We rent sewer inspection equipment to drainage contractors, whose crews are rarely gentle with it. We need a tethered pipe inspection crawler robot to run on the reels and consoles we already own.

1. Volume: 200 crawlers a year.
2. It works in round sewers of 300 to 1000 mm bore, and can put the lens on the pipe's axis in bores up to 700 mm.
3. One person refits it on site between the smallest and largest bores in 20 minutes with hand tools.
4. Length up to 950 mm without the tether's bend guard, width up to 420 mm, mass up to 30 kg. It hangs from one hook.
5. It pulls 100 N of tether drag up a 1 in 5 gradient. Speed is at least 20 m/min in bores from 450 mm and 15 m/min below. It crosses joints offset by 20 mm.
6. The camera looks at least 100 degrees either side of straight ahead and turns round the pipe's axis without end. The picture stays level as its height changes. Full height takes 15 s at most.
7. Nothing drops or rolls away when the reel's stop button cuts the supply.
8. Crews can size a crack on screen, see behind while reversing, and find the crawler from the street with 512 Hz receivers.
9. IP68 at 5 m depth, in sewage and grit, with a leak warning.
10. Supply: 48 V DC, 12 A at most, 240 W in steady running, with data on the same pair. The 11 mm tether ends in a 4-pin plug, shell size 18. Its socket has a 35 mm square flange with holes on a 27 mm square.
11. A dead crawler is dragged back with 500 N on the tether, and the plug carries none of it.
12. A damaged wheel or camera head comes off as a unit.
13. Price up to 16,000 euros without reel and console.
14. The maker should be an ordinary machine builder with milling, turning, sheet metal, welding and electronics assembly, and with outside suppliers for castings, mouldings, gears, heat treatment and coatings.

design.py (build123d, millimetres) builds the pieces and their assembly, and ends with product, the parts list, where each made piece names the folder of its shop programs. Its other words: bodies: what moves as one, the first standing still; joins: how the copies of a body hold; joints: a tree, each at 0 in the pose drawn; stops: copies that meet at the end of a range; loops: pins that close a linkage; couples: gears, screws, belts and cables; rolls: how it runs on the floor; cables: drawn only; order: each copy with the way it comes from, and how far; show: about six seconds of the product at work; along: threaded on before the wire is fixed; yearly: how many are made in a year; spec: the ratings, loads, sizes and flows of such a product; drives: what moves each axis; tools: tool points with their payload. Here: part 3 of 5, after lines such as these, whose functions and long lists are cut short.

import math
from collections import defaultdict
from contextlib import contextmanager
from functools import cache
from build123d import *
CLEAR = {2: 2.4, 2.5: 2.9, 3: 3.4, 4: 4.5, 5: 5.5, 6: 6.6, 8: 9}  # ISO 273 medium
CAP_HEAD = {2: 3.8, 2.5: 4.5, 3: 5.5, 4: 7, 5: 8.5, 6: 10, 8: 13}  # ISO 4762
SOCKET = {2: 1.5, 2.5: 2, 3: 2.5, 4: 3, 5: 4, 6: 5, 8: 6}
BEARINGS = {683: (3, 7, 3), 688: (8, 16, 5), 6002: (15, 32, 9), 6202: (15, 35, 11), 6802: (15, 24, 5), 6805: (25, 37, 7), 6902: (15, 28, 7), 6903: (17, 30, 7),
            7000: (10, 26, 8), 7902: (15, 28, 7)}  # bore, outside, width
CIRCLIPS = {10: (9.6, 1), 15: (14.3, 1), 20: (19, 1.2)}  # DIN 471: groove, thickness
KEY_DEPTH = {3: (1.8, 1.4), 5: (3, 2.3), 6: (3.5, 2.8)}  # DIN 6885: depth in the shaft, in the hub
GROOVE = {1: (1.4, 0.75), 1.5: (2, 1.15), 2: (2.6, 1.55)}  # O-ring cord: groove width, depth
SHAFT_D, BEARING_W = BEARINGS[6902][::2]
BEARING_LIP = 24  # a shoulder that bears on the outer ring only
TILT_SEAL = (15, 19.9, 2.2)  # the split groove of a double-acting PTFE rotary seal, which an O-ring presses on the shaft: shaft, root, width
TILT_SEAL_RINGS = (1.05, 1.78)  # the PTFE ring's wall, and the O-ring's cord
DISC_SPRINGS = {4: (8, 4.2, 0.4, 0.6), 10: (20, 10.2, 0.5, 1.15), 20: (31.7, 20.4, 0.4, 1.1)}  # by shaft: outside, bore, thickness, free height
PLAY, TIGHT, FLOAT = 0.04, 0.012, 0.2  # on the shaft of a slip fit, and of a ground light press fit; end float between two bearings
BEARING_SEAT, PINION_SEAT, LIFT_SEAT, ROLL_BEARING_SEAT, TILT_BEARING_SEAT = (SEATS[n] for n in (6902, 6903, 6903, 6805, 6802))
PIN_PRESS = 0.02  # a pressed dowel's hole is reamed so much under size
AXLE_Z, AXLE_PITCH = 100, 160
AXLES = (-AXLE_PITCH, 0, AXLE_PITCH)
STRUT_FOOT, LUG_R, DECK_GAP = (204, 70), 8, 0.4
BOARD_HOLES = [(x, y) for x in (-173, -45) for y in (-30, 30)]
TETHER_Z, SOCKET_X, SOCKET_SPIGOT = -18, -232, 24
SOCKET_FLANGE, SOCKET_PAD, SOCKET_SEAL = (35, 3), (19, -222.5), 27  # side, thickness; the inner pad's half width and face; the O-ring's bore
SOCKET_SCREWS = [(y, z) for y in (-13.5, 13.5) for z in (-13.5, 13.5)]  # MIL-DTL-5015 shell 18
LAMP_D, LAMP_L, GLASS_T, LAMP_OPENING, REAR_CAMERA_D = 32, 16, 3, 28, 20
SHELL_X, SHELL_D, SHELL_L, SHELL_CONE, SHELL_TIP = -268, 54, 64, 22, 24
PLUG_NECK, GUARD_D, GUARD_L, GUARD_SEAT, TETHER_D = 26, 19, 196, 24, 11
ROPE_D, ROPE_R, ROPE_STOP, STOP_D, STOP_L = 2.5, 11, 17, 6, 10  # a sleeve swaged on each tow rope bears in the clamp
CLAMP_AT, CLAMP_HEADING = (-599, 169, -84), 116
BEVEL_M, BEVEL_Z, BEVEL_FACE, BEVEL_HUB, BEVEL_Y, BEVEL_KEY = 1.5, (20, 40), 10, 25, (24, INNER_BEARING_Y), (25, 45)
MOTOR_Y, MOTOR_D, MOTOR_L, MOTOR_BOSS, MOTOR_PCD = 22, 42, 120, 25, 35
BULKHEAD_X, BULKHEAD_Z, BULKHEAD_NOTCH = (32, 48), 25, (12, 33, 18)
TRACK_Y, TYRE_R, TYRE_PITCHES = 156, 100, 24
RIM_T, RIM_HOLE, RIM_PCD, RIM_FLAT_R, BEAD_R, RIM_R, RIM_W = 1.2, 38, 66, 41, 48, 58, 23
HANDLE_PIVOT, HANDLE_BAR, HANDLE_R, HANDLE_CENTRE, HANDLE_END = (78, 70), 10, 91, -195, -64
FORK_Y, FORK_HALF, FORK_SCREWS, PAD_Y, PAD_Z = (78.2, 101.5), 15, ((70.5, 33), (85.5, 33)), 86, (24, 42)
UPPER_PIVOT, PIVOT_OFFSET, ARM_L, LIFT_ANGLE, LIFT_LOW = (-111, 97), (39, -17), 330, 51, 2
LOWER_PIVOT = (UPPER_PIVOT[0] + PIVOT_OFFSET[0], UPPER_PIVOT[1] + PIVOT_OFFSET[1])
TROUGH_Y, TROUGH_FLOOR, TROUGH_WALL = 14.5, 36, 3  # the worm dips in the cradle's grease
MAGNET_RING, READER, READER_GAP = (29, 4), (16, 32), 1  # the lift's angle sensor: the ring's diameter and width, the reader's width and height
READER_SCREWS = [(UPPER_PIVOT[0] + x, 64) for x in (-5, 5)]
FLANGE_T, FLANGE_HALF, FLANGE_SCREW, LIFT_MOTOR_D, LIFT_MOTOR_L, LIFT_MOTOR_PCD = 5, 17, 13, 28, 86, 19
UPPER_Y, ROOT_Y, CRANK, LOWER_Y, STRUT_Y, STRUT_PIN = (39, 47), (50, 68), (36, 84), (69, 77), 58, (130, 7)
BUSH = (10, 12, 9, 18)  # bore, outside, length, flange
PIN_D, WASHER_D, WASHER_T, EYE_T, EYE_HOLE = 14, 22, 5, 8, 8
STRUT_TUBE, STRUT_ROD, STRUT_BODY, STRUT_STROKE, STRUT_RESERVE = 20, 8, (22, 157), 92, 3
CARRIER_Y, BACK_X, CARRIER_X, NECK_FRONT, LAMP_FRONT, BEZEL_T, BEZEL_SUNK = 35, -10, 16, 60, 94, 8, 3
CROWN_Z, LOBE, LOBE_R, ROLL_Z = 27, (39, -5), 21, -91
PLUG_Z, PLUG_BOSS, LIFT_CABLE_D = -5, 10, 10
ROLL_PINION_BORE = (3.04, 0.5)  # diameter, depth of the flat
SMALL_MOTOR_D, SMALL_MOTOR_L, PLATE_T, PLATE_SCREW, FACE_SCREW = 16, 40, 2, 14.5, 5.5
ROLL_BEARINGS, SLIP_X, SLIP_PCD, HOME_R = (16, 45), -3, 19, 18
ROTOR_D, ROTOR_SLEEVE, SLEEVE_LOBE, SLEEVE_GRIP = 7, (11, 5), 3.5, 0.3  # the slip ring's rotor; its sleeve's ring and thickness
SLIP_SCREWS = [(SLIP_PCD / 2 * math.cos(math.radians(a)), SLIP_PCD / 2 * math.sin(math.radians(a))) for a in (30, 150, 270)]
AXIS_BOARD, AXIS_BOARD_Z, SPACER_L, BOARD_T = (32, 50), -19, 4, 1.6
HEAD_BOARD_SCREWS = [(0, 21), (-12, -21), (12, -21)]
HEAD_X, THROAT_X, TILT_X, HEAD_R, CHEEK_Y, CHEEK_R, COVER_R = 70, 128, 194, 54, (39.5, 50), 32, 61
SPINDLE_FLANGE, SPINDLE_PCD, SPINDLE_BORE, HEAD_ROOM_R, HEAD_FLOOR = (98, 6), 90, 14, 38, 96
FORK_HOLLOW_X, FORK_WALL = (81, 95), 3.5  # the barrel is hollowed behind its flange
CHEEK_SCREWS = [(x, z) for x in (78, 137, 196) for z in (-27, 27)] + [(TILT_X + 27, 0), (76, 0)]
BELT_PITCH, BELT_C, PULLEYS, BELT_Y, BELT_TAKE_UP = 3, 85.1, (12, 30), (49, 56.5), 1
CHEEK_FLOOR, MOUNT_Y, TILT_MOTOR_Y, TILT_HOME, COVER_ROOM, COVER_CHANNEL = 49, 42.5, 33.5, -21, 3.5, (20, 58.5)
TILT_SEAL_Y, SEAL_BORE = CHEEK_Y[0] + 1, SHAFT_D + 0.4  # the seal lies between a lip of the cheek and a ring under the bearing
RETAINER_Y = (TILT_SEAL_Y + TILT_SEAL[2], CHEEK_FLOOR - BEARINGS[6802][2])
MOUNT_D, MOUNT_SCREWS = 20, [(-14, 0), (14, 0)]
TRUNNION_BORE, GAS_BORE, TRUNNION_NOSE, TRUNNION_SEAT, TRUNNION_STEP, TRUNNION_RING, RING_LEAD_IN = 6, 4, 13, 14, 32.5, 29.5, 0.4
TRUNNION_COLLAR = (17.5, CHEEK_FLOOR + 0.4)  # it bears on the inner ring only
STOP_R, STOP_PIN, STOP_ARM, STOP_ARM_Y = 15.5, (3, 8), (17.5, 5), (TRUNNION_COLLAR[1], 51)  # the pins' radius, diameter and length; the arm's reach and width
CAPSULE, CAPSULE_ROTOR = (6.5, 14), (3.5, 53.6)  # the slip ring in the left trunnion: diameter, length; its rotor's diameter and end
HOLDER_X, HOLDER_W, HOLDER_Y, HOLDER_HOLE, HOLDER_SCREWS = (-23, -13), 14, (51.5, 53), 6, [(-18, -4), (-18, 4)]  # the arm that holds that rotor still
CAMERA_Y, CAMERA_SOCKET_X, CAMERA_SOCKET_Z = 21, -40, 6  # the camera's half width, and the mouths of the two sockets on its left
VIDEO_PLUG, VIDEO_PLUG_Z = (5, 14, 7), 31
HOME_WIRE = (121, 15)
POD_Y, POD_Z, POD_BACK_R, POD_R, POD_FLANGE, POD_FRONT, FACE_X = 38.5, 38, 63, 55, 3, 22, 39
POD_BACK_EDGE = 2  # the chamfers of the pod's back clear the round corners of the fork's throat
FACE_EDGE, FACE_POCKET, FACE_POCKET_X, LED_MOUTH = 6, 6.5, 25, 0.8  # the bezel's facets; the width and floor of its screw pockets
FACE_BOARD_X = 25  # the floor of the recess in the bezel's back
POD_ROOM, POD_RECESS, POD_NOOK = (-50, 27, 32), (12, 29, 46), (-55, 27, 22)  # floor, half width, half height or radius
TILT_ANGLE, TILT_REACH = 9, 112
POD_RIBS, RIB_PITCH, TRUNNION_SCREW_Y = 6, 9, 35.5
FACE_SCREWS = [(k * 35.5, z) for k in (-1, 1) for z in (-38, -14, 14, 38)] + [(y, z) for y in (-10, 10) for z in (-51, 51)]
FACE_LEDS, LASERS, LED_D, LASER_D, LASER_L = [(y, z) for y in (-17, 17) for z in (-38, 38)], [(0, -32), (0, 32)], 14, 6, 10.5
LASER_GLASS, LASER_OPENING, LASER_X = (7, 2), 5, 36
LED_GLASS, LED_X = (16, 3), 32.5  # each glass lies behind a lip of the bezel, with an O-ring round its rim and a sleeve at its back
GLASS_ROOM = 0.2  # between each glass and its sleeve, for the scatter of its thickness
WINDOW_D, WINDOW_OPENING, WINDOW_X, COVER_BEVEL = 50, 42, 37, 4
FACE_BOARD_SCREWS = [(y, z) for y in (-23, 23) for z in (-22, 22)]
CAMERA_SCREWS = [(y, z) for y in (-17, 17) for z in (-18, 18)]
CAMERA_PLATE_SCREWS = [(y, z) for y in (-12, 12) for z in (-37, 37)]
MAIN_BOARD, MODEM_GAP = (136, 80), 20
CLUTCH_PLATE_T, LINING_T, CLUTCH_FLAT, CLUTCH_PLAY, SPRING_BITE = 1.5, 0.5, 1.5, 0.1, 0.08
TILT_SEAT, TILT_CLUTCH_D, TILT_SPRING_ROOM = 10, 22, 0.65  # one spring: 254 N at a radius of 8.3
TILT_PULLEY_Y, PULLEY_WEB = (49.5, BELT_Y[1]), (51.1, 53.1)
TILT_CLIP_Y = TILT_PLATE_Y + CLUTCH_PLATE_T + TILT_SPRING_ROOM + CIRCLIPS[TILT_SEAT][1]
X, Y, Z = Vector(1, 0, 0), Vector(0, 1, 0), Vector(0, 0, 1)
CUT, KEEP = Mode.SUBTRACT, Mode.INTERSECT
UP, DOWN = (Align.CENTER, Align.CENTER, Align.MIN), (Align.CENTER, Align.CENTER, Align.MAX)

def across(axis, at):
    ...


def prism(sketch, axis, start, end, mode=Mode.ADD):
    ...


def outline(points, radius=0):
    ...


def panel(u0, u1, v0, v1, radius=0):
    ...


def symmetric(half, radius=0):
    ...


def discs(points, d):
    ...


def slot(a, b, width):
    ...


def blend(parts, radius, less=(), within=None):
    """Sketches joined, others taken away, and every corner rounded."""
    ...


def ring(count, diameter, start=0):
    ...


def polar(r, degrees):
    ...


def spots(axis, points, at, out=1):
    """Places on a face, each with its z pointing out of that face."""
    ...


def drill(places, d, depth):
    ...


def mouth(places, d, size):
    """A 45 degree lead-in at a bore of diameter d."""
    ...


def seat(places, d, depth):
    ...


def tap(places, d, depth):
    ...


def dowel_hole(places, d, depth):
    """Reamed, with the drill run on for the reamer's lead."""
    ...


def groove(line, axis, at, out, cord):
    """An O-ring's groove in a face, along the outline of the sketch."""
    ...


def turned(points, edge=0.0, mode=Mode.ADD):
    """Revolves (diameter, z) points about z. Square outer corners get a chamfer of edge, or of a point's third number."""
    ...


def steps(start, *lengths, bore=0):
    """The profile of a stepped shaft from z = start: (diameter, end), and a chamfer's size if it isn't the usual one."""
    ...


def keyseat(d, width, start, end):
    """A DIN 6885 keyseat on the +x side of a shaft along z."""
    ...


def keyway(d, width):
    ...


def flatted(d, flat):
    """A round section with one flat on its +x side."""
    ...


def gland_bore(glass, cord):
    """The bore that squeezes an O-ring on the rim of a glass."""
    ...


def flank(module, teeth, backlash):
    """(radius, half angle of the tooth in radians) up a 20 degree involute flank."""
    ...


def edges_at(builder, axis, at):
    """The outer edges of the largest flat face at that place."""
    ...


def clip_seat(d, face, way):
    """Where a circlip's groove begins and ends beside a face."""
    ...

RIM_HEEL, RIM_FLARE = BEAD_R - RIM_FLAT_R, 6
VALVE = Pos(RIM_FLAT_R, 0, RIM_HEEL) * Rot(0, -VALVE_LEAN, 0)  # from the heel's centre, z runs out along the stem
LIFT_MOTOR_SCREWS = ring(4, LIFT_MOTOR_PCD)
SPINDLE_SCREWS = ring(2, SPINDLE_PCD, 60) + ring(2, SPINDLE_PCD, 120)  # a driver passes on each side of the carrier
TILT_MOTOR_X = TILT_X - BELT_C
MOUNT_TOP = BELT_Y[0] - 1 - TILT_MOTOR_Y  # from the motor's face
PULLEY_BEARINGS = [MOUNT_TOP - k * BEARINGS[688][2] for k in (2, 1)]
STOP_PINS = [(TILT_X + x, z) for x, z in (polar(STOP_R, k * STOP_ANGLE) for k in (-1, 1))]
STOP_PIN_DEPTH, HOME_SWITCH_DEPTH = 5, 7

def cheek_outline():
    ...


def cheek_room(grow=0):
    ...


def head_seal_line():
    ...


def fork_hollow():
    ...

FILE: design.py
@cache
def make_fork():
    y0, y1 = CHEEK_Y
    with BuildPart() as fork:
        prism(blend([discs([(0, 0)], 2 * HEAD_R), panel(-y1, y1, -CHEEK_R, CHEEK_R)], 0, within=panel(-y1, y1, -60, 60)), "x", HEAD_X, THROAT_X)
        fillet([e for e in fork.edges().filter_by(Axis.X) if abs(abs(e.center().Z) - CHEEK_R) < 0.01 and abs(e.center().Y) < y1 - 1], 8.5)
        for s in (1, -1):
            prism(outline([(THROAT_X - 22, s * HEAD_R), (THROAT_X, s * (HEAD_R - 12)), (THROAT_X, s * HEAD_R)]), "y", -y1, y1, CUT)
        prism(cheek_outline(), "y", -y1, y1)
        prism(panel(THROAT_X, 300, -y0, y0, 6.5), "z", -HEAD_R, HEAD_R, CUT)
        # Rooms for the board, the tilt motor, the belt and the wires
        rear = lambda points, x=HEAD_X: spots("x", points, x, -1)
        seat(rear([(0, 0)]), 2 * HEAD_ROOM_R, HEAD_FLOOR - HEAD_X)
        prism(fork_hollow(), "x", *FORK_HOLLOW_X, CUT)
        ribs = [slot((y, z), (2 * y, 2 * z), 8) for y, z in HEAD_BOARD_SCREWS]
        prism(blend([discs([(0, 0)], 2 * HEAD_ROOM_R - 0.6)], 6.5, less=ribs), "x", HEAD_FLOOR, THROAT_X - 4, CUT)
        groove(head_seal_line(), "x", HEAD_X, -1, 1.5)
        tap(rear([(y, z) for z, y in SPINDLE_SCREWS]), 3, 7)
        tap(rear(HEAD_BOARD_SCREWS, HEAD_FLOOR), 2.5, 5.2)
        drill(spots("y", [(TILT_MOTOR_X, 0)], y1), MOUNT_D, y1)
        prism(slot((TILT_MOTOR_X - BELT_TAKE_UP, 0), (TILT_MOTOR_X + BELT_TAKE_UP, 0), MOUNT_D + 0.3), "y", -y1, 0, CUT)
        for s in (1, -1):
            prism(cheek_room(), "y", s * CHEEK_FLOOR, s * y1, CUT)
            prism(panel(TILT_MOTOR_X - 12, TILT_X + TILT_HOME - 5, -18.5, 18.5, 3.5), "y", s * MOUNT_Y, s * y1, CUT)
            groove(cheek_room(2.3), "y", s * y1, s, 1.5)
            seat(spots("y", [(TILT_X, 0)], s * CHEEK_FLOOR, s), TILT_BEARING_SEAT, CHEEK_FLOOR - RETAINER_Y[0])
            shoulder = spots("y", [(TILT_X, 0)], s * RETAINER_Y[0], s)
            drill(shoulder, *TILT_SEAL[1:])
            mouth(shoulder, TILT_SEAL[1], RING_LEAD_IN)
            drill(shoulder, SEAL_BORE, RETAINER_Y[0] - y0)
            tap(spots("y", CHEEK_SCREWS, s * y1, s), 3, 6.8)
        tap(spots("y", [(TILT_MOTOR_X, z) for z, _ in MOUNT_SCREWS], -MOUNT_Y, -1), 3, 5.3)
        dowel_hole(spots("y", STOP_PINS, CHEEK_FLOOR), STOP_PIN[0] - PIN_PRESS, STOP_PIN_DEPTH)
        tap(spots("y", [(TILT_X + x, z) for x, z in HOLDER_SCREWS], CHEEK_FLOOR), 2, 5)
        drill(spots("y", [(TILT_X + TILT_HOME, 0)], -CHEEK_FLOOR, -1), 4, HOME_SWITCH_DEPTH)
        drill(spots("y", [HOME_WIRE], -MOUNT_Y, -1), 3.2, 12)
    return fork.part


@cache
def make_cheek_cover():
    y = CHEEK_Y[1]
    with BuildPart() as cover:
        prism(cheek_outline(), "y", y, COVER_R)
        prism(discs([(0, 0)], 2 * COVER_R), "x", HEAD_X, TILT_X + CHEEK_R, KEEP)
        with BuildPart(mode=Mode.PRIVATE) as bevel:
            prism(panel(TILT_X, 300, -50, 50), "y", COVER_R - COVER_BEVEL, COVER_R + 1)
            with Locations(*spots("y", [(TILT_X, 0)], COVER_R - COVER_BEVEL)):
                Cone(CHEEK_R, CHEEK_R - COVER_BEVEL - 1, COVER_BEVEL + 1, align=UP, mode=CUT)
        add(bevel.part, mode=CUT)
        # The pockets lie within the O-ring
        prism(cheek_room(), "y", y, y + COVER_ROOM, CUT)
        prism(slot((TILT_MOTOR_X + 6, 0), (TILT_X, 0), 32), "y", y, BELT_Y[1] + 0.5, CUT)
        prism(slot((TILT_MOTOR_X + 6, 0), (TILT_X, 0), COVER_CHANNEL[0]), "y", y, COVER_CHANNEL[1], CUT)
        drill(spots("y", CHEEK_SCREWS, COVER_R), CLEAR[3], COVER_R - y)
        for x, z in CHEEK_SCREWS:
            toward = (x, 1.3 * z) if z else (x + math.copysign(8, x - THROAT_X), z)
            prism(slot((x, z), toward, 6.5), "y", y + (2 if z else 6), COVER_R, CUT)
    return cover.part

@cache
def make_seal_retainer():
    """Closes the tilt seal's groove; the bearing's outer ring holds it down."""
    (y0, y1), d, relief = RETAINER_Y, BEARINGS[6802][1] - 0.1, 21
    with BuildPart() as retainer:
        turned([(SEAL_BORE, y0), (d, y0), (d, y1), (relief, y1), (relief, y1 - 0.3), (SEAL_BORE, y1 - 0.3)])
    return retainer.part


def trunnion(bore, *outer_end):
    """Stepped, so that its O-ring and flat pass bearing, seal and set screw hole without touching."""
    nose = steps(POD_ROOM[1] + 0.5, (TRUNNION_NOSE - 0.12, TRUNNION_RING - 1), (TRUNNION_NOSE - 2.4, TRUNNION_RING + 1, 0), (TRUNNION_NOSE - 0.12, TRUNNION_STEP, 0), (TRUNNION_SEAT - PLAY / 2, POD_Y, 0), bore=bore)
    turned(nose[:-1] + steps(CHEEK_Y[0], (SHAFT_D, CHEEK_FLOOR, 0), (*TRUNNION_COLLAR, 0), *outer_end, bore=bore)[1:], 0.4)
    trunnion_flat()


def trunnion_flat():
    prism(panel(TRUNNION_SEAT / 2 - 1, 10, -10, 10), "z", TRUNNION_SCREW_Y - 2.5, TRUNNION_SCREW_Y + 2.5, CUT)


@cache
def make_drive_trunnion():
    """Its flange is one face of the tilt's clutch, and its bore lets the head's gas into the pod."""
    g0, g1 = clip_seat(TILT_SEAT, TILT_CLIP_Y, -1)
    with BuildPart() as shaft:
        trunnion(GAS_BORE, (TILT_CLUTCH_D, PULLEY_WEB[0] - LINING_T, 0), (TILT_SEAT - PLAY, g0, 0), (CIRCLIPS[TILT_SEAT][0], g1, 0), (TILT_SEAT - PLAY, g1 + 0.3, 0), (TILT_SEAT - PLAY, g1 + 1.1, 0.3))
        prism(panel(TILT_SEAT / 2 - CLUTCH_FLAT, 10, -10, 10), "z", PULLEY_WEB[1] + FLOAT, COVER_CHANNEL[1], CUT)
    return shaft.part


def pitch_radius(teeth):
    return teeth * BELT_PITCH / math.pi / 2


def pulley_rim(teeth):
    """The outside diameter of a 3GT pulley, and its grooves."""
    d = 2 * pitch_radius(teeth) - 0.76
    return d, discs(ring(teeth, d - 0.5), 1.7)


@cache
def make_tilt_pulley():
    """Free on the trunnion, with the clutch's linings in its two cups."""
    d, grooves = pulley_rim(PULLEYS[1])
    with BuildPart() as pulley:
        prism(blend([discs([(0, 0)], d)], 0, less=[grooves]), "z", *TILT_PULLEY_Y)
        for face, web in zip(TILT_PULLEY_Y, PULLEY_WEB):
            prism(discs([(0, 0)], TILT_CLUTCH_D + 0.6), "z", face, web, CUT)
        prism(discs([(0, 0)], TILT_SEAT), "z", *PULLEY_WEB, CUT)
    return pulley.part


@cache
def make_rotor_holder():
    """Reaches over the stop arm to the tilt axis, where a soft bush holds the slip ring's rotor."""
    (x0, x1), half = HOLDER_X, HOLDER_W / 2
    with BuildPart() as holder:
        prism(blend([panel(x0, 0, -half, half), discs([(0, 0)], HOLDER_W)], 2), "y", CHEEK_FLOOR, HOLDER_Y[1])
        prism(panel(x1, half, -half, half), "y", CHEEK_FLOOR, HOLDER_Y[0], CUT)
        prism(discs([(0, 0)], HOLDER_HOLE), "y", *HOLDER_Y, CUT)
        drill(spots("y", HOLDER_SCREWS, HOLDER_Y[1]), CLEAR[2], HOLDER_Y[1] - CHEEK_FLOOR)
    return holder.part


@cache
def make_wire_trunnion():
    """It holds the tilt's slip ring, and its arm meets a pin in the fork at each end of the tilt."""
    reach, width = STOP_ARM
    with BuildPart() as shaft:
        trunnion(TRUNNION_BORE, (2 * reach, STOP_ARM_Y[1], 0))
        drill(spots("z", [(0, 0)], STOP_ARM_Y[1]), CAPSULE[0] + 0.1, CAPSULE[1])
        mouth(spots("z", [(0, 0)], STOP_ARM_Y[1]), CAPSULE[0] + 0.1, RING_LEAD_IN)
        arm = blend([discs([(0, 0)], 19), slot((0, 0), (2 * reach, 0), width)], 3.5)
        prism(blend([discs([(0, 0)], 2 * reach + 2)], 0, less=[arm]), "z", *STOP_ARM_Y, CUT)
    return shaft.part


def face_outline(half, r, corner=0):
    return blend([discs([(0, 0)], 2 * r)], corner, within=panel(-half, half, -r - 1, r + 1))


def pod_seal_line():
    """It passes outside the bores of the four LEDs."""
    return blend([face_outline(POD_RECESS[1] + 2.4, POD_RECESS[2] + 2.4), discs(FACE_LEDS, gland_bore(LED_GLASS[0], 1.5) + 3.5)], 4.5)


@cache
def make_pod():
    with BuildPart() as pod:
        prism(symmetric([(POD_Y - 8, -POD_Z), (POD_Y, 8 - POD_Z), (POD_Y, POD_Z - 8), (POD_Y - 8, POD_Z)]), "x", -POD_BACK_R, POD_FLANGE)
        prism(discs([(0, 0)], 2 * POD_BACK_R), "y", -POD_Y, POD_Y, KEEP)
        chamfer([e for s in (1, -1) for e in edges_at(pod, "y", s * POD_Y).filter_by(GeomType.CIRCLE)], POD_BACK_EDGE)
        ribs = [(k - (POD_RIBS - 1) / 2) * RIB_PITCH for k in range(POD_RIBS)]
        for s in (1, -1):
            for y in ribs:
                prism(slot((-70, y), (-8, y), 5.2), "z", s * (POD_Z - 2.5), s * POD_Z, CUT)
        prism(face_outline(POD_Y, POD_R), "x", POD_FLANGE, POD_FRONT)
        for floor, y, z in (POD_ROOM, POD_NOOK):
            prism(panel(-y, y, -z, z, 8.5), "x", floor, POD_FRONT, CUT)
        prism(face_outline(*POD_RECESS[1:], 6.5), "x", POD_RECESS[0], POD_FRONT, CUT)
        groove(pod_seal_line(), "x", POD_FRONT, 1, 1.5)
        tap(spots("x", FACE_SCREWS, POD_FRONT), 2.5, 6)
        tap(spots("x", CAMERA_PLATE_SCREWS, POD_RECESS[0]), 2.5, 5)
        for s in (1, -1):
            side, shoulder = spots("y", [(0, 0)], s * POD_Y, s), TRUNNION_STEP - 0.3
            seat(side, TRUNNION_SEAT, POD_Y - shoulder)
            drill(side, TRUNNION_NOSE, POD_Y - POD_ROOM[1])
            mouth(spots("y", [(0, 0)], s * shoulder, s), TRUNNION_NOSE, RING_LEAD_IN)
            drill(spots("x", [(s * TRUNNION_SCREW_Y, 0)], POD_FRONT), 3, POD_FRONT - 5)
            drill(spots("x", [(s * TRUNNION_SCREW_Y, 0)], POD_FRONT), CLEAR[3], POD_FRONT - 16)
        drill(spots("y", [(TILT_HOME, 0)], -POD_Y, -1), 4, 2)
    return pod.part


@cache
def make_face_bezel():
    front, back = (lambda points: spots("x", points, FACE_X)), (lambda points, x=FACE_BOARD_X: spots("x", points, x, -1))
    with BuildPart() as bezel:
        prism(face_outline(POD_Y, POD_R), "x", POD_FRONT, FACE_X)
        chamfer(edges_at(bezel, "x", FACE_X), FACE_EDGE)
        prism(face_outline(*POD_RECESS[1:], 6.5), "x", POD_FRONT, FACE_BOARD_X, CUT)
        seat(back([(0, 0)]), gland_bore(WINDOW_D, 1.5), WINDOW_X - FACE_BOARD_X)
        drill(front([(0, 0)]), WINDOW_OPENING, FACE_X - POD_FRONT)
        mouth(front([(0, 0)]), WINDOW_OPENING, 1.5)
        drill(back(FACE_LEDS, POD_FRONT), gland_bore(LED_GLASS[0], 1.5) + 1.2, FACE_BOARD_X - POD_FRONT)
        seat(back(FACE_LEDS), gland_bore(LED_GLASS[0], 1.5), LED_X + LED_GLASS[1] - FACE_BOARD_X)
        drill(front(FACE_LEDS), LED_D, FACE_X - POD_FRONT)
        mouth(front(FACE_LEDS), LED_D, LED_MOUTH)
        seat(back(LASERS), gland_bore(LASER_GLASS[0], 1), LASER_X + LASER_GLASS[1] - FACE_BOARD_X)
        drill(front(LASERS), LASER_OPENING, FACE_X - POD_FRONT)
        drill(front(FACE_SCREWS), CLEAR[2.5], FACE_X - POD_FRONT)
        for y, z in FACE_SCREWS:  # each pocket is open to the rim
            prism(slot((y, z), (1.3 * y, z if abs(z) < CHEEK_R else 1.3 * z), FACE_POCKET), "x", FACE_POCKET_X, FACE_X, CUT)
        tap(back(FACE_BOARD_SCREWS), 2, 5.2)
    return bezel.part


def backing_sleeve(glass, cord, bore, end):
    """Backs a glass of the face and its O-ring against the water."""
    with BuildPart() as sleeve:
        turned(steps(FACE_BOARD_X, (gland_bore(glass, cord) - 0.1, end - GLASS_ROOM), bore=bore))
    return sleeve.part


@cache
def make_window_ring():
    return backing_sleeve(WINDOW_D, 1.5, WINDOW_D - 4, WINDOW_X - GLASS_T)


@cache
def make_led_sleeve():
    """It also centres the collimator over its LED."""
    return backing_sleeve(LED_GLASS[0], 1.5, LED_D + 0.1, LED_X)


@cache
def make_laser_sleeve():
    return backing_sleeve(LASER_GLASS[0], 1, LASER_D + 0.1, LASER_X)


@cache
def make_camera_plate():
    with BuildPart() as plate:
        prism(symmetric([(15.5, -41), (22, -24), (22, 24), (15.5, 41)], 2), "z", 0, PLATE_T)
        drill(spots("z", [(0, 0)], PLATE_T), 37, PLATE_T)
        drill(spots("z", CAMERA_SCREWS, PLATE_T), CLEAR[2], PLATE_T)
        drill(spots("z", CAMERA_PLATE_SCREWS, PLATE_T), CLEAR[2.5], PLATE_T)
    return plate.part


# ---- Circuit boards
MAIN_BOARD_X = (BOARD_HOLES[0][0] + BOARD_HOLES[-1][0]) / 2
MAIN_BOARD_HOLES = [(x - MAIN_BOARD_X, y) for x, y in BOARD_HOLES]


def board(shape, holes, d):
    with BuildPart() as laminate:
        prism(shape, "z", 0, BOARD_T)
        drill(spots("z", holes, BOARD_T), d, BOARD_T)
    return laminate.part


def board_outline(size, corner):
    return panel(-size[0] / 2, size[0] / 2, -size[1] / 2, size[1] / 2, corner)


def face_board_outline():
    return blend([face_outline(POD_RECESS[1] - 0.5, POD_RECESS[2] - 0.5, 6)], 0, less=[discs([(0, 0)], 40), discs(LASERS, 2.5)])


@cache
def make_main_board():
    return board(board_outline(MAIN_BOARD, 4), MAIN_BOARD_HOLES, 3.2)


@cache
def make_axis_board():
    return board(board_outline(AXIS_BOARD, 3), HEAD_BOARD_SCREWS, 2.7)


@cache
def make_face_board():
    return board(face_board_outline(), FACE_BOARD_SCREWS, 2.2)


# ---- Bought parts, modelled simply
def plain(points, edge=0.0):
    with BuildPart() as part:
        turned(points, edge)
    return part.part


def hexagon(across_flats):
    with BuildSketch() as shape:
        RegularPolygon(across_flats / 2, 6, major_radius=False)
    return shape.sketch


def cross(d):
    """The recess of a screw of size d."""
    return blend([slot(*ring(2, 0.7 * d, angle), 0.2 * d) for angle in (0, 90)], 0)


@cache
def make_screw(standard, d, length):
    """ISO 4762 cap, ISO 7380 button, ISO 10642 and cross-recessed ISO 7046 countersunk, and ISO 4026 set screws."""
    shank, key = [(0, -length), (0.8 * d, -length), (d, 0.1 * d - length)], SOCKET[d]
    head, top = {"ISO4762": ([(d, 0), (CAP_HEAD[d], 0), (CAP_HEAD[d], 0.9 * d), (CAP_HEAD[d] - 0.2 * d, d)], d),
                 "ISO7380": ([(d, 0), (1.9 * d, 0), (1.9 * d, 0.08 * d), (1.5 * d, 0.35 * d), (0.8 * d, 0.55 * d)], 0.55 * d),
                 "ISO7046": ([(d, -0.62 * d), (1.86 * d, -0.19 * d), (1.86 * d, -0.08 * d)], -0.08 * d),
                 "ISO10642": ([(d, -0.62 * d), (2.24 * d, 0)], 0), "ISO4026": ([(d, 0)], 0)}[standard]
    with BuildPart() as screw:
        turned([*shank, *head, (0, top)])
        prism(cross(d) if standard == "ISO7046" else hexagon(key if standard == "ISO4762" else 0.55 * d), "z", top - 0.45 * d, top, CUT)
    return screw.part


@cache
def make_nut(d, flats, height):
    with BuildPart() as nut:
        prism(hexagon(flats), "z", 0, height)
        turned([(d, 0), (flats, 0), (1.2 * flats, 0.07 * flats), (1.2 * flats, height - 0.07 * flats), (flats, height), (d, height)], mode=KEEP)
    return nut.part


@cache
def make_sleeve(bore, outside, length):
    return plain(steps(0, (outside, length), bore=bore))


@cache
def make_bearing_ring(number, inner):
    bore, outside, width = BEARINGS[number]
    shoulder = round(bore + 0.32 * (outside - bore), 1)
    if inner:
        return plain([(bore, 0, 0.3), (shoulder, 0), (shoulder, width), (bore, width, 0.3)])
    lip = outside + bore - shoulder
    return plain([(shoulder + 0.2, 0.3), (lip, 0.3), (lip, 0), (outside, 0, 0.3), (outside, width, 0.3), (lip, width), (lip, width - 0.3), (shoulder + 0.2, width - 0.3)])


@cache
def make_lip_seal(size):
    """Two lips back to back on one web."""
    d, outside, w = size
    case = [(d + a * (outside - d), b * w) for a, b in ((1, 0.9), (0.93, 1), (0.74, 1), (0.72, 0.6))]
    lip = [(d + 2 * a * w, b * w) for a, b in ((0.3, 0.6), (0.34, 0.87), (0.2, 0.96), (0, 0.83), (0.16, 0.56))]
    return plain(case + lip + [(size, w - z) for size, z in (case + lip)[::-1]])


def make_tilt_seal():
    """A grooved PTFE ring, and round it the O-ring, which the groove squeezes by a fifth."""
    (d, _, width), (wall, cord) = TILT_SEAL, TILT_SEAL_RINGS
    half = [(d + 0.6, 0.2), (d, 0.3), (d, 0.8), (d + 0.4, 1), (d + 2 * wall, 1)]
    with BuildPart() as seal:
        turned([(size, width / 2 + z) for size, z in half] + [(size, width / 2 - z) for size, z in half[::-1]])
        with Locations((0, 0, width / 2)):
            Torus((d + cord) / 2 + wall - 0.02, cord / 2)
    return seal.part


def make_disc_spring(shaft, fitted):
    """As it is fitted, with its inner edge on z = 0 and its rim below."""
    outside, bore, t, _ = DISC_SPRINGS[shaft]
    height = fitted + SPRING_BITE
    return plain([(bore, 0), (bore, -t), (outside, -height), (outside, t - height)])


@cache
def make_circlip(d):
    inner, t = CIRCLIPS[d][0] / 2, CIRCLIPS[d][1]
    with BuildPart() as clip:
        prism(blend([discs([(0, 0.4)], 2 * inner + 3.4), discs(ring(2, 5.6), 3.6).moved(Pos(0, -inner - 1.2))], 0, less=[discs([(0, 0)], 2 * inner), panel(-1.2, 1.2, -20, 0)]), "z", 0, t)
        drill(spots("z", [(k * 2.9, -inner - 1.3) for k in (-1, 1)], t), 1.5, t)
    return clip.part


@cache
def make_key(width, length):
    """DIN 6885 A, lying along z on x = 0."""
    with BuildPart() as key:
        prism(slot((0, width / 2), (0, length - width / 2), width), "x", 0, width)
    return key.part


@cache
def make_o_ring(bore, cord):
    with BuildPart() as seal:
        Torus((bore + cord) / 2, cord / 2)
    return seal.part


@cache
def make_cord_seal(line, cord):
    """An O-ring as it lies in the groove along that line."""
    path = line().face().outer_wire()
    with BuildPart() as seal:
        sweep(Plane(path @ 0, z_dir=path % 0) * discs([(0, 0)], cord), path=path)
    return seal.part


def gearmotor(d, length, gearhead, boss, shaft, screws, thread):
    """Gearhead, motor and encoder cap behind a face on z = 0."""
    with BuildPart() as case:
        turned(steps(-length, (d - 3, 0.08 * length - length), (d - 0.6, -gearhead), (d, 0), *([boss] if boss else [])), 0.3)
        drill(spots("z", [(0, 0)], 5), shaft + 0.1, 15)
        drill(spots("z", screws, 0), thread, 2 * thread)
    return case.part


def motor_shaft(d, length, flat):
    with BuildPart() as shaft:
        turned(steps(-10, (d, length)), 0.2)
        prism(panel(d / 2 - flat, d, -d, d), "z", 3.5, length, CUT)
    return shaft.part


DRIVE_MOTOR_SCREWS, SMALL_MOTOR_SCREWS = ring(4, MOTOR_PCD, 45), ring(2, 2 * FACE_SCREW)
PINION_BORE, PINION_KEY = 10, (6, 26)


def make_drive_motor_shaft():
    with BuildPart() as shaft:
        turned(steps(-10, (PINION_BORE + 4, -7), (PINION_BORE, 28)), 0.2)
        keyseat(PINION_BORE, 3, *PINION_KEY)
    return shaft.part


def make_drive_motor():
    with BuildPart() as case:
        add(gearmotor(MOTOR_D, MOTOR_L, 52, (MOTOR_BOSS, 2.5), PINION_BORE, DRIVE_MOTOR_SCREWS, 4))
        drill(spots("z", [(0, 0)], -7), PINION_BORE + 4.1, 3)  # the gearhead holds its shaft by a collar
    return case.part


def make_lift_motor():
    return gearmotor(LIFT_MOTOR_D, LIFT_MOTOR_L, 40, (11.9, 2), 6, LIFT_MOTOR_SCREWS, 2.5)


def make_small_motor():
    return gearmotor(SMALL_MOTOR_D, SMALL_MOTOR_L, 18, (4.9, 1.5), 3, SMALL_MOTOR_SCREWS, 2)


def bevel_gear(teeth, mate, blank, start):
    """Straight teeth that point at the origin; blank is the hub's profile from the heel round to the toe."""
    cone = math.atan2(teeth, mate)
    reach = BEVEL_M * math.hypot(teeth, mate) / 2
    toe = 1 - BEVEL_FACE / reach
    heel = lambda r, a=0: Vector(r * math.cos(a) * math.cos(cone), r * math.sin(a), reach / math.cos(cone) - r * math.cos(a) * math.sin(cone))
    side = flank(BEVEL_M, teeth / math.cos(cone), 0.2)
    root = heel(side[0][0])
    side = [(side[0][0] - 0.6, side[0][1]), *side[1:]]
    section = [heel(r, -a) for r, a in side] + [heel(r, a) for r, a in side[::-1]]
    tooth = Solid.make_loft([Wire.make_polygon([p * f for p in section]) for f in (0.998, toe + 0.002)], ruled=True)
    inner = heel(side[0][0] - 1)
    turned([(2 * root.X * toe, root.Z * toe), (2 * root.X, root.Z), (2 * inner.X, inner.Z), *blank])
    add([Rot(0, 0, start + 360 * k / teeth) * tooth for k in range(teeth)])


def make_bevel_pinion():
    with BuildPart() as pinion:
        hub, (x0, x1) = BEARINGS[6903][0] + TIGHT, BULKHEAD_X
        bevel_gear(*BEVEL_Z, [(21, x0), (hub, x0), (hub, x1), (PINION_BORE, x1), (PINION_BORE, 22.5), (15, 22.5)], 180 / BEVEL_Z[0])
        prism(keyway(PINION_BORE, 3), "z", 20, x1, CUT)
    return pinion.part


def make_bevel_wheel():
    z0, z1 = (y - MOTOR_Y for y in BEVEL_Y)
    with BuildPart() as wheel:
        hub = [(BEVEL_HUB, z1 - 2.5), (BEARING_LIP - 1, z1 - 2.5), (BEARING_LIP - 1, z1 - 0.5), (19, z1), (SHAFT_D, z1), (SHAFT_D, z0), (BEVEL_HUB, z0)]  # its nose bears on the bearing's inner ring
        bevel_gear(*BEVEL_Z[::-1], [(50, 19), (BEVEL_HUB, 19), *hub, (BEVEL_HUB, 13), (38, 13)], 0)
        prism(keyway(SHAFT_D, 5), "z", z0, z1, CUT)
    return wheel.part


def make_tyre():
    """200 x 50 with a diamond tread and its moulding whiskers."""
    heel = (BEAD_R, RIM_W - RIM_FLARE)
    with BuildPart() as carcass:
        with BuildSketch(Plane.XZ):
            with BuildLine():
                Polyline((RIM_R, 19), (BEAD_R, 14), heel)
                RadiusArc(heel, (BEAD_R + RIM_FLARE, RIM_W), RIM_FLARE)
                Line((BEAD_R + RIM_FLARE, RIM_W), (RIM_R + 0.5, RIM_W))
                ThreePointArc((RIM_R + 0.5, RIM_W), (75, 27), (90, 21))
                ThreePointArc((90, 21), (95.6, 11), (TYRE_R - 2.5, 0))
                Line((TYRE_R - 2.5, 0), (TYRE_R - 6, 0))
                ThreePointArc((TYRE_R - 6, 0), (92.3, 10), (87, 18.5))
                ThreePointArc((87, 18.5), (74, 23.5), (RIM_R, 19))
            make_face()
            mirror(about=Plane.XZ)
            with Locations(*[(r, s * z) for r, z in ((63, 25), (84, 24.5)) for s in (1, -1)]):  # the sidewalls' ribs
                Circle(0.9)
        revolve(axis=Axis.Z)
    step, pitch = 360 / TYRE_PITCHES, []
    blocks = [(0, [(-11, 0), (0, -6.5), (11, 0), (0, 6.5)], [(TYRE_R, -8), (TYRE_R, 8), (95, 8), (95, -8)])]  # angle, plan, section
    for s in (1, -1):
        blocks += [(step / 2, [(-11, s * 9.5), (0, s * 2.5), (11, s * 9.5), (0, s * 16.5)], [(TYRE_R, s * 2), (96.8, s * 17), (91, s * 17), (95.5, s * 2)]),
                   (0, [(-10.5, s * 19), (0, s * 12), (10.5, s * 19), (9.5, s * 28), (-9.5, s * 28)], [(98.8, s * 11), (93, s * 22.5), (87, s * 25.5), (84, s * 22.8), (88.5, s * 19.5), (93.5, s * 11)])]
    for angle, plan, section in blocks:
        crown = section[0][1] * section[1][1] < 0
        band = Rot(0, 0, -15) * revolve(Plane.XZ * outline(section), Axis.Z, 30) if crown else extrude(Plane.XZ * outline(section), amount=15, both=True)
        pitch.append(Rot(0, 0, angle + step / 4) * (band & extrude(across("x", 80) * outline(plan), amount=25, dir=X)))
    for s in (1, -1):
        for angle, r, z, lean, length in ((1, 90.5, 22, 56, 15), (7, 94.5, 18, 62, 10.5)):
            pitch.append(Rot(0, 0, angle) * Solid.make_cylinder(0.65, length, Plane((r, 0, s * z), z_dir=(math.cos(math.radians(lean)), 0, s * math.sin(math.radians(lean))))))
    with BuildPart() as tyre:
        add(carcass.part)
        add([Rot(0, 0, k * step) * block for k in range(TYRE_PITCHES) for block in pitch])
    return tyre.part


STEM_D, STEM_BORE, STEM_THREAD = 7.7, 3, (-1, 4)  # 8V1


def make_inner_tube():
    """With its short stem, which passes through the heel of the rim's outer half."""
    with BuildPart() as stem:
        turned(steps(-15, (7, STEM_THREAD[0]), (STEM_D, STEM_THREAD[1])))
    with BuildPart() as tube:
        add(VALVE * stem.part)
        for wall, mode in ((0, Mode.ADD), (1, CUT)):
            with BuildSketch(Plane.XZ):
                with Locations((71, 0)):
                    Ellipse(22.9 - wall, 20 - wall)
            revolve(axis=Axis.Z, mode=mode)
        drill([VALVE * Pos(0, 0, STEM_THREAD[1])], STEM_BORE, 20)
    return tube.part


def make_tube_valve():
    """The bent part of the valve with its cap; it lies within the tyre's sidewall and clear of the rim's screws."""
    start, knee, lean = (VALVE * Pos(0, 0, STEM_THREAD[1])).position, (VALVE * Pos(0, 0, 10.5)).position, Vector(0.18, -1, 0.3).normalized()
    with BuildPart() as nut:
        turned(steps(STEM_THREAD[0], (9.5, STEM_THREAD[1] + 1), bore=STEM_BORE + 0.5), 0.4)
    with BuildPart() as valve:
        with BuildLine() as stem:
            FilletPolyline(start, knee, knee + lean * 12, radius=5)
        sweep(Plane(start, z_dir=knee - start) * blend([discs([(0, 0)], 6.5)], 0, less=[discs([(0, 0)], STEM_BORE)]), path=stem.wire())
        cap = Plane(stem.wire() @ 1, x_dir=lean.cross(Z), z_dir=lean)
        extrude(cap * hexagon(9), amount=9)
        extrude(cap * discs([(0, 0)], 8.5), amount=11)
        add(VALVE * nut.part)
        drill([VALVE * Pos(0, 0, STEM_THREAD[1])], STEM_D, STEM_THREAD[1] - STEM_THREAD[0])
    return valve.part


def make_flange_nut():
    with BuildPart() as nut:
        add(make_nut(5, 8, 5))
        turned([(5, 0), (11, 0), (11, 1), (7.5, 1.8), (5, 1.8)])
    return nut.part


def make_head_valve():
    with BuildPart() as valve:
        turned(steps(BACK_X - SLIP_X, (8, 0), (13, 1.5), (9, 11)), 0.4)
        prism(hexagon(11), "z", 1.5, 4.5)
        drill(spots("z", [(0, 0)], BACK_X - SLIP_X, -1), 3, 14)
    return valve.part


def make_fill_valve():
    with BuildPart() as valve:
        turned(steps(-8, (8, 0), (14, 1.5), (10, 15), (12, 30), bore=0), 0.4)
        prism(hexagon(13), "z", 15, 27)
        drill(spots("z", [(0, 0)], -8, -1), 3, 20)
        prism(blend([discs([(0, 0)], 10)], 0, less=[discs([(0, 0)], 9)]), "z", 29, 30, CUT)  # the screw in its cap
        prism(cross(5), "z", 28, 30, CUT)
    return valve.part


def strut_eye(x, way, neck):
    prism(blend([discs([(x, 0)], 16), panel(*sorted((x, x + way * 12)), -5, 5)], 0), "y", -EYE_T / 2, EYE_T / 2)
    prism(discs([(0, 0)], 14), "x", x + way * 11.5, x + way * neck)
    drill(spots("y", [(x, 0)], EYE_T / 2), EYE_HOLE + 0.05, EYE_T)


def on_arm(point, angle=LIFT_ANGLE):
    """Where a point of the upper arm lies on the body, as (x, z)."""
    along, over = polar(point[0], angle), polar(point[1], angle + 90)
    return UPPER_PIVOT[0] + along[0] + over[0], UPPER_PIVOT[1] + along[1] + over[1]


STRUT_L = math.dist(STRUT_FOOT, on_arm(STRUT_PIN))


def make_strut_tube():
    with BuildPart() as tube:
        prism(discs([(0, 0)], STRUT_TUBE), "x", *STRUT_BODY)
        fillet(tube.edges().filter_by(GeomType.CIRCLE), 2)
        with Locations(*spots("x", [(0, 0)], STRUT_BODY[1] - 16)):  # the rolled groove that holds the rod's guide
            Torus(STRUT_TUBE / 2 + 0.8, 1.6, mode=CUT)
        drill(spots("x", [(0, 0)], STRUT_BODY[1]), STRUT_ROD + 0.1, STRUT_BODY[1] - STRUT_BODY[0] - 5)
        strut_eye(0, 1, STRUT_BODY[0])
    return tube.part


def make_strut_rod():
    with BuildPart() as rod:
        prism(discs([(0, 0)], STRUT_ROD), "x", STRUT_BODY[0] + 6 + STRUT_STROKE - STRUT_RESERVE, STRUT_L - 20)
        strut_eye(STRUT_L, -1, 24)
    return rod.part


def make_bush():
    return plain(steps(0, (BUSH[3], 1), (BUSH[1], BUSH[2]), bore=BUSH[0]))


def make_shoulder_screw():
    length = FORK_Y[1] - HANDLE_R + HANDLE_BAR / 2 + 0.5
    with BuildPart() as screw:
        turned(steps(-length - 7, (6, -length), (8, 0), (13, 5.5)), 0.3)
        prism(hexagon(4), "z", 2.5, 5.5, CUT)
    return screw.part


def make_motor_pulley():
    """Flanged, with a hub that runs in the mount's bearings."""
    (d, grooves), width, flange, hub = pulley_rim(PULLEYS[0]), BELT_Y[1] - BELT_Y[0], 0.6, BEARINGS[688][0] - PLAY
    start, shoulder = (TILT_MOTOR_Y + z - BELT_Y[0] for z in (PULLEY_BEARINGS[0], MOUNT_TOP))
    with BuildPart() as pulley:
        turned(steps(start, (hub, shoulder), (hub + 2, 0), (d + 4, flange), (d, width - flange), (d + 4, width)))
        prism(grooves, "z", flange, width - flange, CUT)
        prism(flatted(*ROLL_PINION_BORE), "z", start, width, CUT)
    return pulley.part


def make_belt():
    loops = []
    for extra in (0.9, -0.38):
        r0, r1 = (pitch_radius(teeth) + extra for teeth in PULLEYS)
        turn = math.degrees(math.acos((r0 - r1) / BELT_C))
        (x0, y0), (x1, y1) = polar(r0, turn), polar(r1, turn)
        with BuildSketch() as loop:
            with BuildLine():
                ThreePointArc((x0, y0), (-r0, 0), (x0, -y0))
                ThreePointArc((BELT_C + x1, y1), (BELT_C + r1, 0), (BELT_C + x1, -y1))
                for s in (1, -1):
                    Line((x0, s * y0), (BELT_C + x1, s * y1))
            make_face()
        loops.append(loop.sketch)
    with BuildPart() as belt:
        prism(blend(loops[:1], 0, less=loops[1:]), "z", 0.75, 6.75)
    return belt.part


def make_slip_ring():
    with BuildPart() as stator:
        turned(steps(0, (24, 1.5), (12.5, 24)), 0.2)
        drill(spots("z", [(0, 0)], 24), ROTOR_D + 0.1, 12)
        drill(spots("z", SLIP_SCREWS, 1.5), CLEAR[2], 1.5)
    return stator.part


def make_tilt_slip_ring():
    d, length = CAPSULE
    with BuildPart() as capsule:
        turned(steps(STOP_ARM_Y[1] - length, (d, STOP_ARM_Y[1])))
        drill(spots("z", [(0, 0)], STOP_ARM_Y[1]), CAPSULE_ROTOR[0] + 0.1, length / 2 + 0.5)
    return capsule.part


def make_wire_bush():
    d, end = CAPSULE_ROTOR
    return plain(steps(HOLDER_Y[0], (HOLDER_HOLE + SLEEVE_GRIP, HOLDER_Y[1]), (HOLDER_HOLE + 2, end), bore=d - SLEEVE_GRIP), 0.2)


def make_lamp():
    """A 3 W LED on its metal base, in a reflector."""
    return plain([(0, 0), (LAMP_D, 0), (LAMP_D, LAMP_L), (LAMP_OPENING, LAMP_L), (22, 9), (9, 3.5), (5, 3.5), (4, 5.5), (2, 6), (0, 6)])


def make_led_lens():
    """It stands on the board, with the LED inside its cavity."""
    length = LED_X - GLASS_ROOM - FACE_BOARD_X - 0.1
    return plain([(5, 0), (7.5, 0), (11.5, 3.5), (LED_D, length - 2), (LED_D, length), (0, length), (0, 2), (5, 2)])


def make_zoom_camera():
    with BuildPart() as camera:
        prism(panel(-CAMERA_Y, CAMERA_Y, -22, 22, 2), "z", -60, 0)
        for z in (-CAMERA_SOCKET_Z, CAMERA_SOCKET_Z):
            prism(panel(CAMERA_Y, CAMERA_Y + 4.5, z - 3.5, z + 3.5), "z", -58, CAMERA_SOCKET_X - POD_RECESS[0])
        turned([(0, 0), (36, 0), (36, 21), (31, 21), (26, 17), (12, 19), (0, 19)])
        drill(spots("z", CAMERA_SCREWS, 0), 2, 5)
    return camera.part


def make_modem():
    """A module of the main board's outline, with its sockets facing out at both ends."""
    with BuildPart() as modem:
        add(make_main_board())
        for x0, x1, y0, y1, high in ((-68, -47, -24, -8, 13), (-20, 0, -20, 0, 3), (10, 28, -8, 10, 2), (47, 68, -16, 16, 13), (-68, -56, 10, 24, 10)):
            prism(panel(x0, x1, y0, y1), "z", BOARD_T, BOARD_T + high)
    return modem.part


def make_standoff(length):
    with BuildPart() as post:
        prism(hexagon(5.5), "z", 0, length)
        turned(steps(-11, (3, 0)))
        drill(spots("z", [(0, 0)], length), 3, 7)
    return post.part


READER_Y = TROUGH_Y + TROUGH_WALL + MAGNET_RING[1]
READER_HOLES = [(x - UPPER_PIVOT[0], z - UPPER_PIVOT[1]) for x, z in READER_SCREWS]


def make_angle_reader():
    """Its face is on z = 0, with the lift's axis at the origin."""
    (width, height), top = READER, -MAGNET_RING[0] / 2 - READER_GAP
    with BuildPart() as reader:
        prism(panel(-width / 2, width / 2, top - height, top, 1), "z", -MAGNET_RING[1], 0)
        drill(spots("z", READER_HOLES, 0), CLEAR[2], MAGNET_RING[1])
    return reader.part


def make_gland():
    with BuildPart() as gland:
        turned(steps(-8, (20, 0), (20, 8), (22, 21, 2), bore=LIFT_CABLE_D))
        prism(blend([hexagon(24)], 0, less=[discs([(0, 0)], 18)]), "z", 0, 4)
        prism(blend([hexagon(23)], 0, less=[discs([(0, 0)], 18)]), "z", 8, 17)
    return gland.part


def make_video_plug():
    thick, length, width = VIDEO_PLUG
    with BuildPart() as plug:
        prism(panel(-thick, 0, -width / 2, width / 2, 0.5), "y", -length / 2, length / 2)
    return plug.part


def make_head_socket():
    with BuildPart() as socket:
        turned(steps(-12, (20, 0), (24, 18)), 0.4)
        prism(panel(-15, 15, -15, 15, 3), "z", 0, 3)
    return socket.part


def make_head_plug():
    with BuildPart() as plug:
        turned(steps(8, (31, 13), (27, 19), (31, 23), (28, 26), (30, 32), (28, 46), (22, 50), (19, 56)), 0.8)
        prism(discs(ring(24, 30.6), 1.6), "z", 26, 32, CUT)  # the grip's flutes
        prism(panel(-3, 3, -13, 13, 1), "z", 50, 56)  # the cable's saddle and its two screws
        prism(discs([(y, 53) for y in (-10.5, 10.5)], 4.5), "x", 0, 5.5)
        drill(spots("z", [(0, 0)], 8, -1), 24, 10)
        drill(spots("z", [(0, 0)], 56), LIFT_CABLE_D, 15)
    return plug.part

def make_tether_socket():
    side, thick = SOCKET_FLANGE
    with BuildPart() as socket:
        turned(steps(-14, (SOCKET_SPIGOT, 0), (30, 20)), 0.4)
        prism(panel(-side / 2, side / 2, -side / 2, side / 2, 4), "z", 0, thick)
        drill(spots("z", SOCKET_SCREWS, thick), 3.2, thick)
    return socket.part


def make_tether_plug():
    neck = SOCKET_X - SHELL_X
    with BuildPart() as plug:
        turned(steps(8, (37, 21), (40, 24), (38, neck), (PLUG_NECK, neck + 21)), 0.8)
        prism(discs(ring(12, 39), 4), "z", 8, 15, CUT)  # the coupling ring's flutes
        drill(spots("z", [(0, 0)], 8, -1), 30, 12)
        drill(spots("z", [(0, 0)], neck + 21), TETHER_D, 15)
    return plug.part


def make_spring_guard():
    """Close-wound from 2.8 mm wire."""
    coils = [p for k in range(GUARD_L * 10 // 28) for p in ((GUARD_D - 2, 2.8 * k), (GUARD_D, 2.8 * k + 0.9), (GUARD_D, 2.8 * k + 1.9))]
    return plain([*coils, (GUARD_D - 2, GUARD_L), (GUARD_D - 5.6, GUARD_L), (GUARD_D - 5.6, 0)])


LINK_R, LINK_L, LINK_WIRE, LINK_THREAD = 8.5, 38, 4, 5
LINK_GAP, LINK_GAP_X, GATE_L = 10, -13.5, 18  # the mouth passes the tail's 8 mm eye wall
GATE_TRAVEL = (GATE_L + LINK_GAP) / 2  # screwed back so far, the nut is clear of the mouth and short of the bend
LINK_THREADS = [(LINK_GAP_X + GATE_L / 2, LINK_GAP_X + LINK_GAP / 2), (LINK_GAP_X - GATE_L / 2, LINK_GAP_X - LINK_GAP / 2)]


def make_tow_link():
    with BuildPart() as link:
        path = slot((0, 0), (-LINK_L, 0), 2 * LINK_R).face().outer_wire()
        sweep(Plane(path @ 0, z_dir=path % 0) * discs([(0, 0)], LINK_WIRE), path=path)
        for ends in LINK_THREADS:
            prism(discs([(LINK_R, 0)], LINK_THREAD), "x", *ends)
        prism(discs([(LINK_R, 0)], LINK_THREAD + 1), "x", *(tip for _, tip in LINK_THREADS), CUT)
    return link.part


def make_ferrule():
    """Oval, for two parts of the rope side by side; the standing part lies on z."""
    parts = [(0, 0), (ROPE_D + 0.1, 0)]
    with BuildPart() as ferrule:
        prism(blend([slot(*parts, 6)], 0, less=[discs(parts, ROPE_D)]), "z", 0, FERRULE_L)
    return ferrule.part


def make_link_gate():
    with BuildPart() as gate:
        prism(blend([hexagon(7)], 0, less=[discs([(0, 0)], LINK_THREAD)]), "z", -GATE_L / 2, GATE_L / 2)
    return gate.part


# ---- Assembly: where each copy sits, on which moving body, and in what order it goes in
# Every screw and pivot pin goes in with medium thread-locker; "glue" on a shaft is retaining compound, on glass and lamps a sealing epoxy.
places, bodies, joins, couples, joints, stops, loops, drives, cables = defaultdict(list), defaultdict(list), [], [], [], [], [], [], []
benches, screws_used = [[]], {}
bodies["chassis"] = []


def xyz(v):
    return [round(c, 4) + 0.0 for c in Vector(v)]


def axis_of(place):
    return Plane(place).z_dir


def fit(name, place, body="chassis"):
    places[name].append(place)
    bodies[body].append(f"{name}-{len(places[name])}")
    return bodies[body][-1]


def step(copies, way=None, travel=60, **words):
    benches[-1].append({"put": list(copies), **({"from": xyz(way), "travel": travel} if way else {}), **words})


def put(name, place, body="chassis", way=None, travel=60, **words):
    copy = fit(name, place, body)
    step([copy], way, travel, **words)
    return copy


@contextmanager
def group(name, way=None, travel=60, **words):
    benches.append([])
    yield
    built = benches.pop()
    benches[-1].append({"group": name, "steps": built})
    step(["@" + name], way, travel, **words)


def sunk(place, depth):
    return place * Pos(0, 0, -depth)


def screws(standard, d, length, frame, where, body="chassis", depth=0):
    name = {"ISO4762": "Cap", "ISO7380": "Button", "ISO10642": "Countersunk", "ISO7046": "Countersunk", "ISO4026": "Set"}[standard] + f" screw M{d:g}x{length}"
    screws_used[name] = (standard, d, length)
    copies = [fit(name, frame * sunk(place, depth), body) for place in where]
    step(copies, axis_of(frame * where[0]), length + depth + 25)
    return copies


def join(a, b, how):
    joins.append([a, b, how])


def bearing(number, place, outer_body, inner_body, way, housing):
    rings = [fit(f"Bearing {number} outer ring", place, outer_body), fit(f"Bearing {number} inner ring", place, inner_body)]
    step(rings, way, 40)
    join(rings[0], housing, "press")
    return rings[1]


def pressed(name, place, body, way, into, how="press", travel=60):
    copy = put(name, place, body, way, travel)
    join(copy, into, how)
    return copy


def cord_seal(name, frame, axis, at, out, cord, body="chassis"):
    put(name, frame * Location(across(axis, at + out * (cord / 2 - GROOVE[cord][1]))), body, axis_of(frame * spots(axis, [(0, 0)], at, out)[0]), 30)


def hinge(name, on, moves, place, axis, **words):
    joints.append({"name": name, "type": "hinge", "on": on, "moves": moves, "at": xyz(place.position), "axis": xyz(axis), **words})


def outward(s, x=0, z=0, turn=0):
    """A frame on the body whose z runs out to the left (s = 1) or right from the middle plane."""
    return BODY * Pos(x, 0, z) * Rot(-90 * s, 0, 0) * Rot(0, 0, turn)


def along_x(frame, x=0, y=0, z=0, clock=Z, way=1):
    return frame * Location(Plane((x, y, z), x_dir=clock, z_dir=X * way))


def key_at(frame, d, width, start):
    return frame * Pos(d / 2 - KEY_DEPTH[width][0], 0, start)


BODY = Pos(0, 0, AXLE_Z)
UPPER = BODY * Pos(UPPER_PIVOT[0], 0, UPPER_PIVOT[1]) * Rot(0, -LIFT_ANGLE, 0)
LOWER = BODY * Pos(LOWER_PIVOT[0], 0, LOWER_PIVOT[1]) * Rot(0, -LIFT_ANGLE, 0)
CARRIER = Pos((UPPER * Pos(ARM_L, 0, 0)).position)
HEAD = CARRIER * Pos(0, 0, ROLL_Z)
POD = HEAD * Pos(TILT_X, 0, 0) * Rot(0, -TILT_ANGLE, 0)
POD_AHEAD = Plane(POD).x_dir
TETHER = along_x(BODY, SOCKET_X, 0, TETHER_Z, Y, -1)
CLAMP = BODY * Pos(*CLAMP_AT) * Rot(0, 0, CLAMP_HEADING) * along_x(Location(), clock=Y)
SIDES = {1: "left", -1: "right"}
STATIONS = dict(zip(AXLES, ("rear", "middle", "front")))
axle_body = lambda s, x: f"{SIDES[s]} {STATIONS[x]} axle"
axle_joint = lambda s, x: f"{SIDES[s]} drive" if x > 0 else f"{SIDES[s]} {STATIONS[x]} wheel"
shafts, gears, tyres, covers = {}, {}, {}, {}
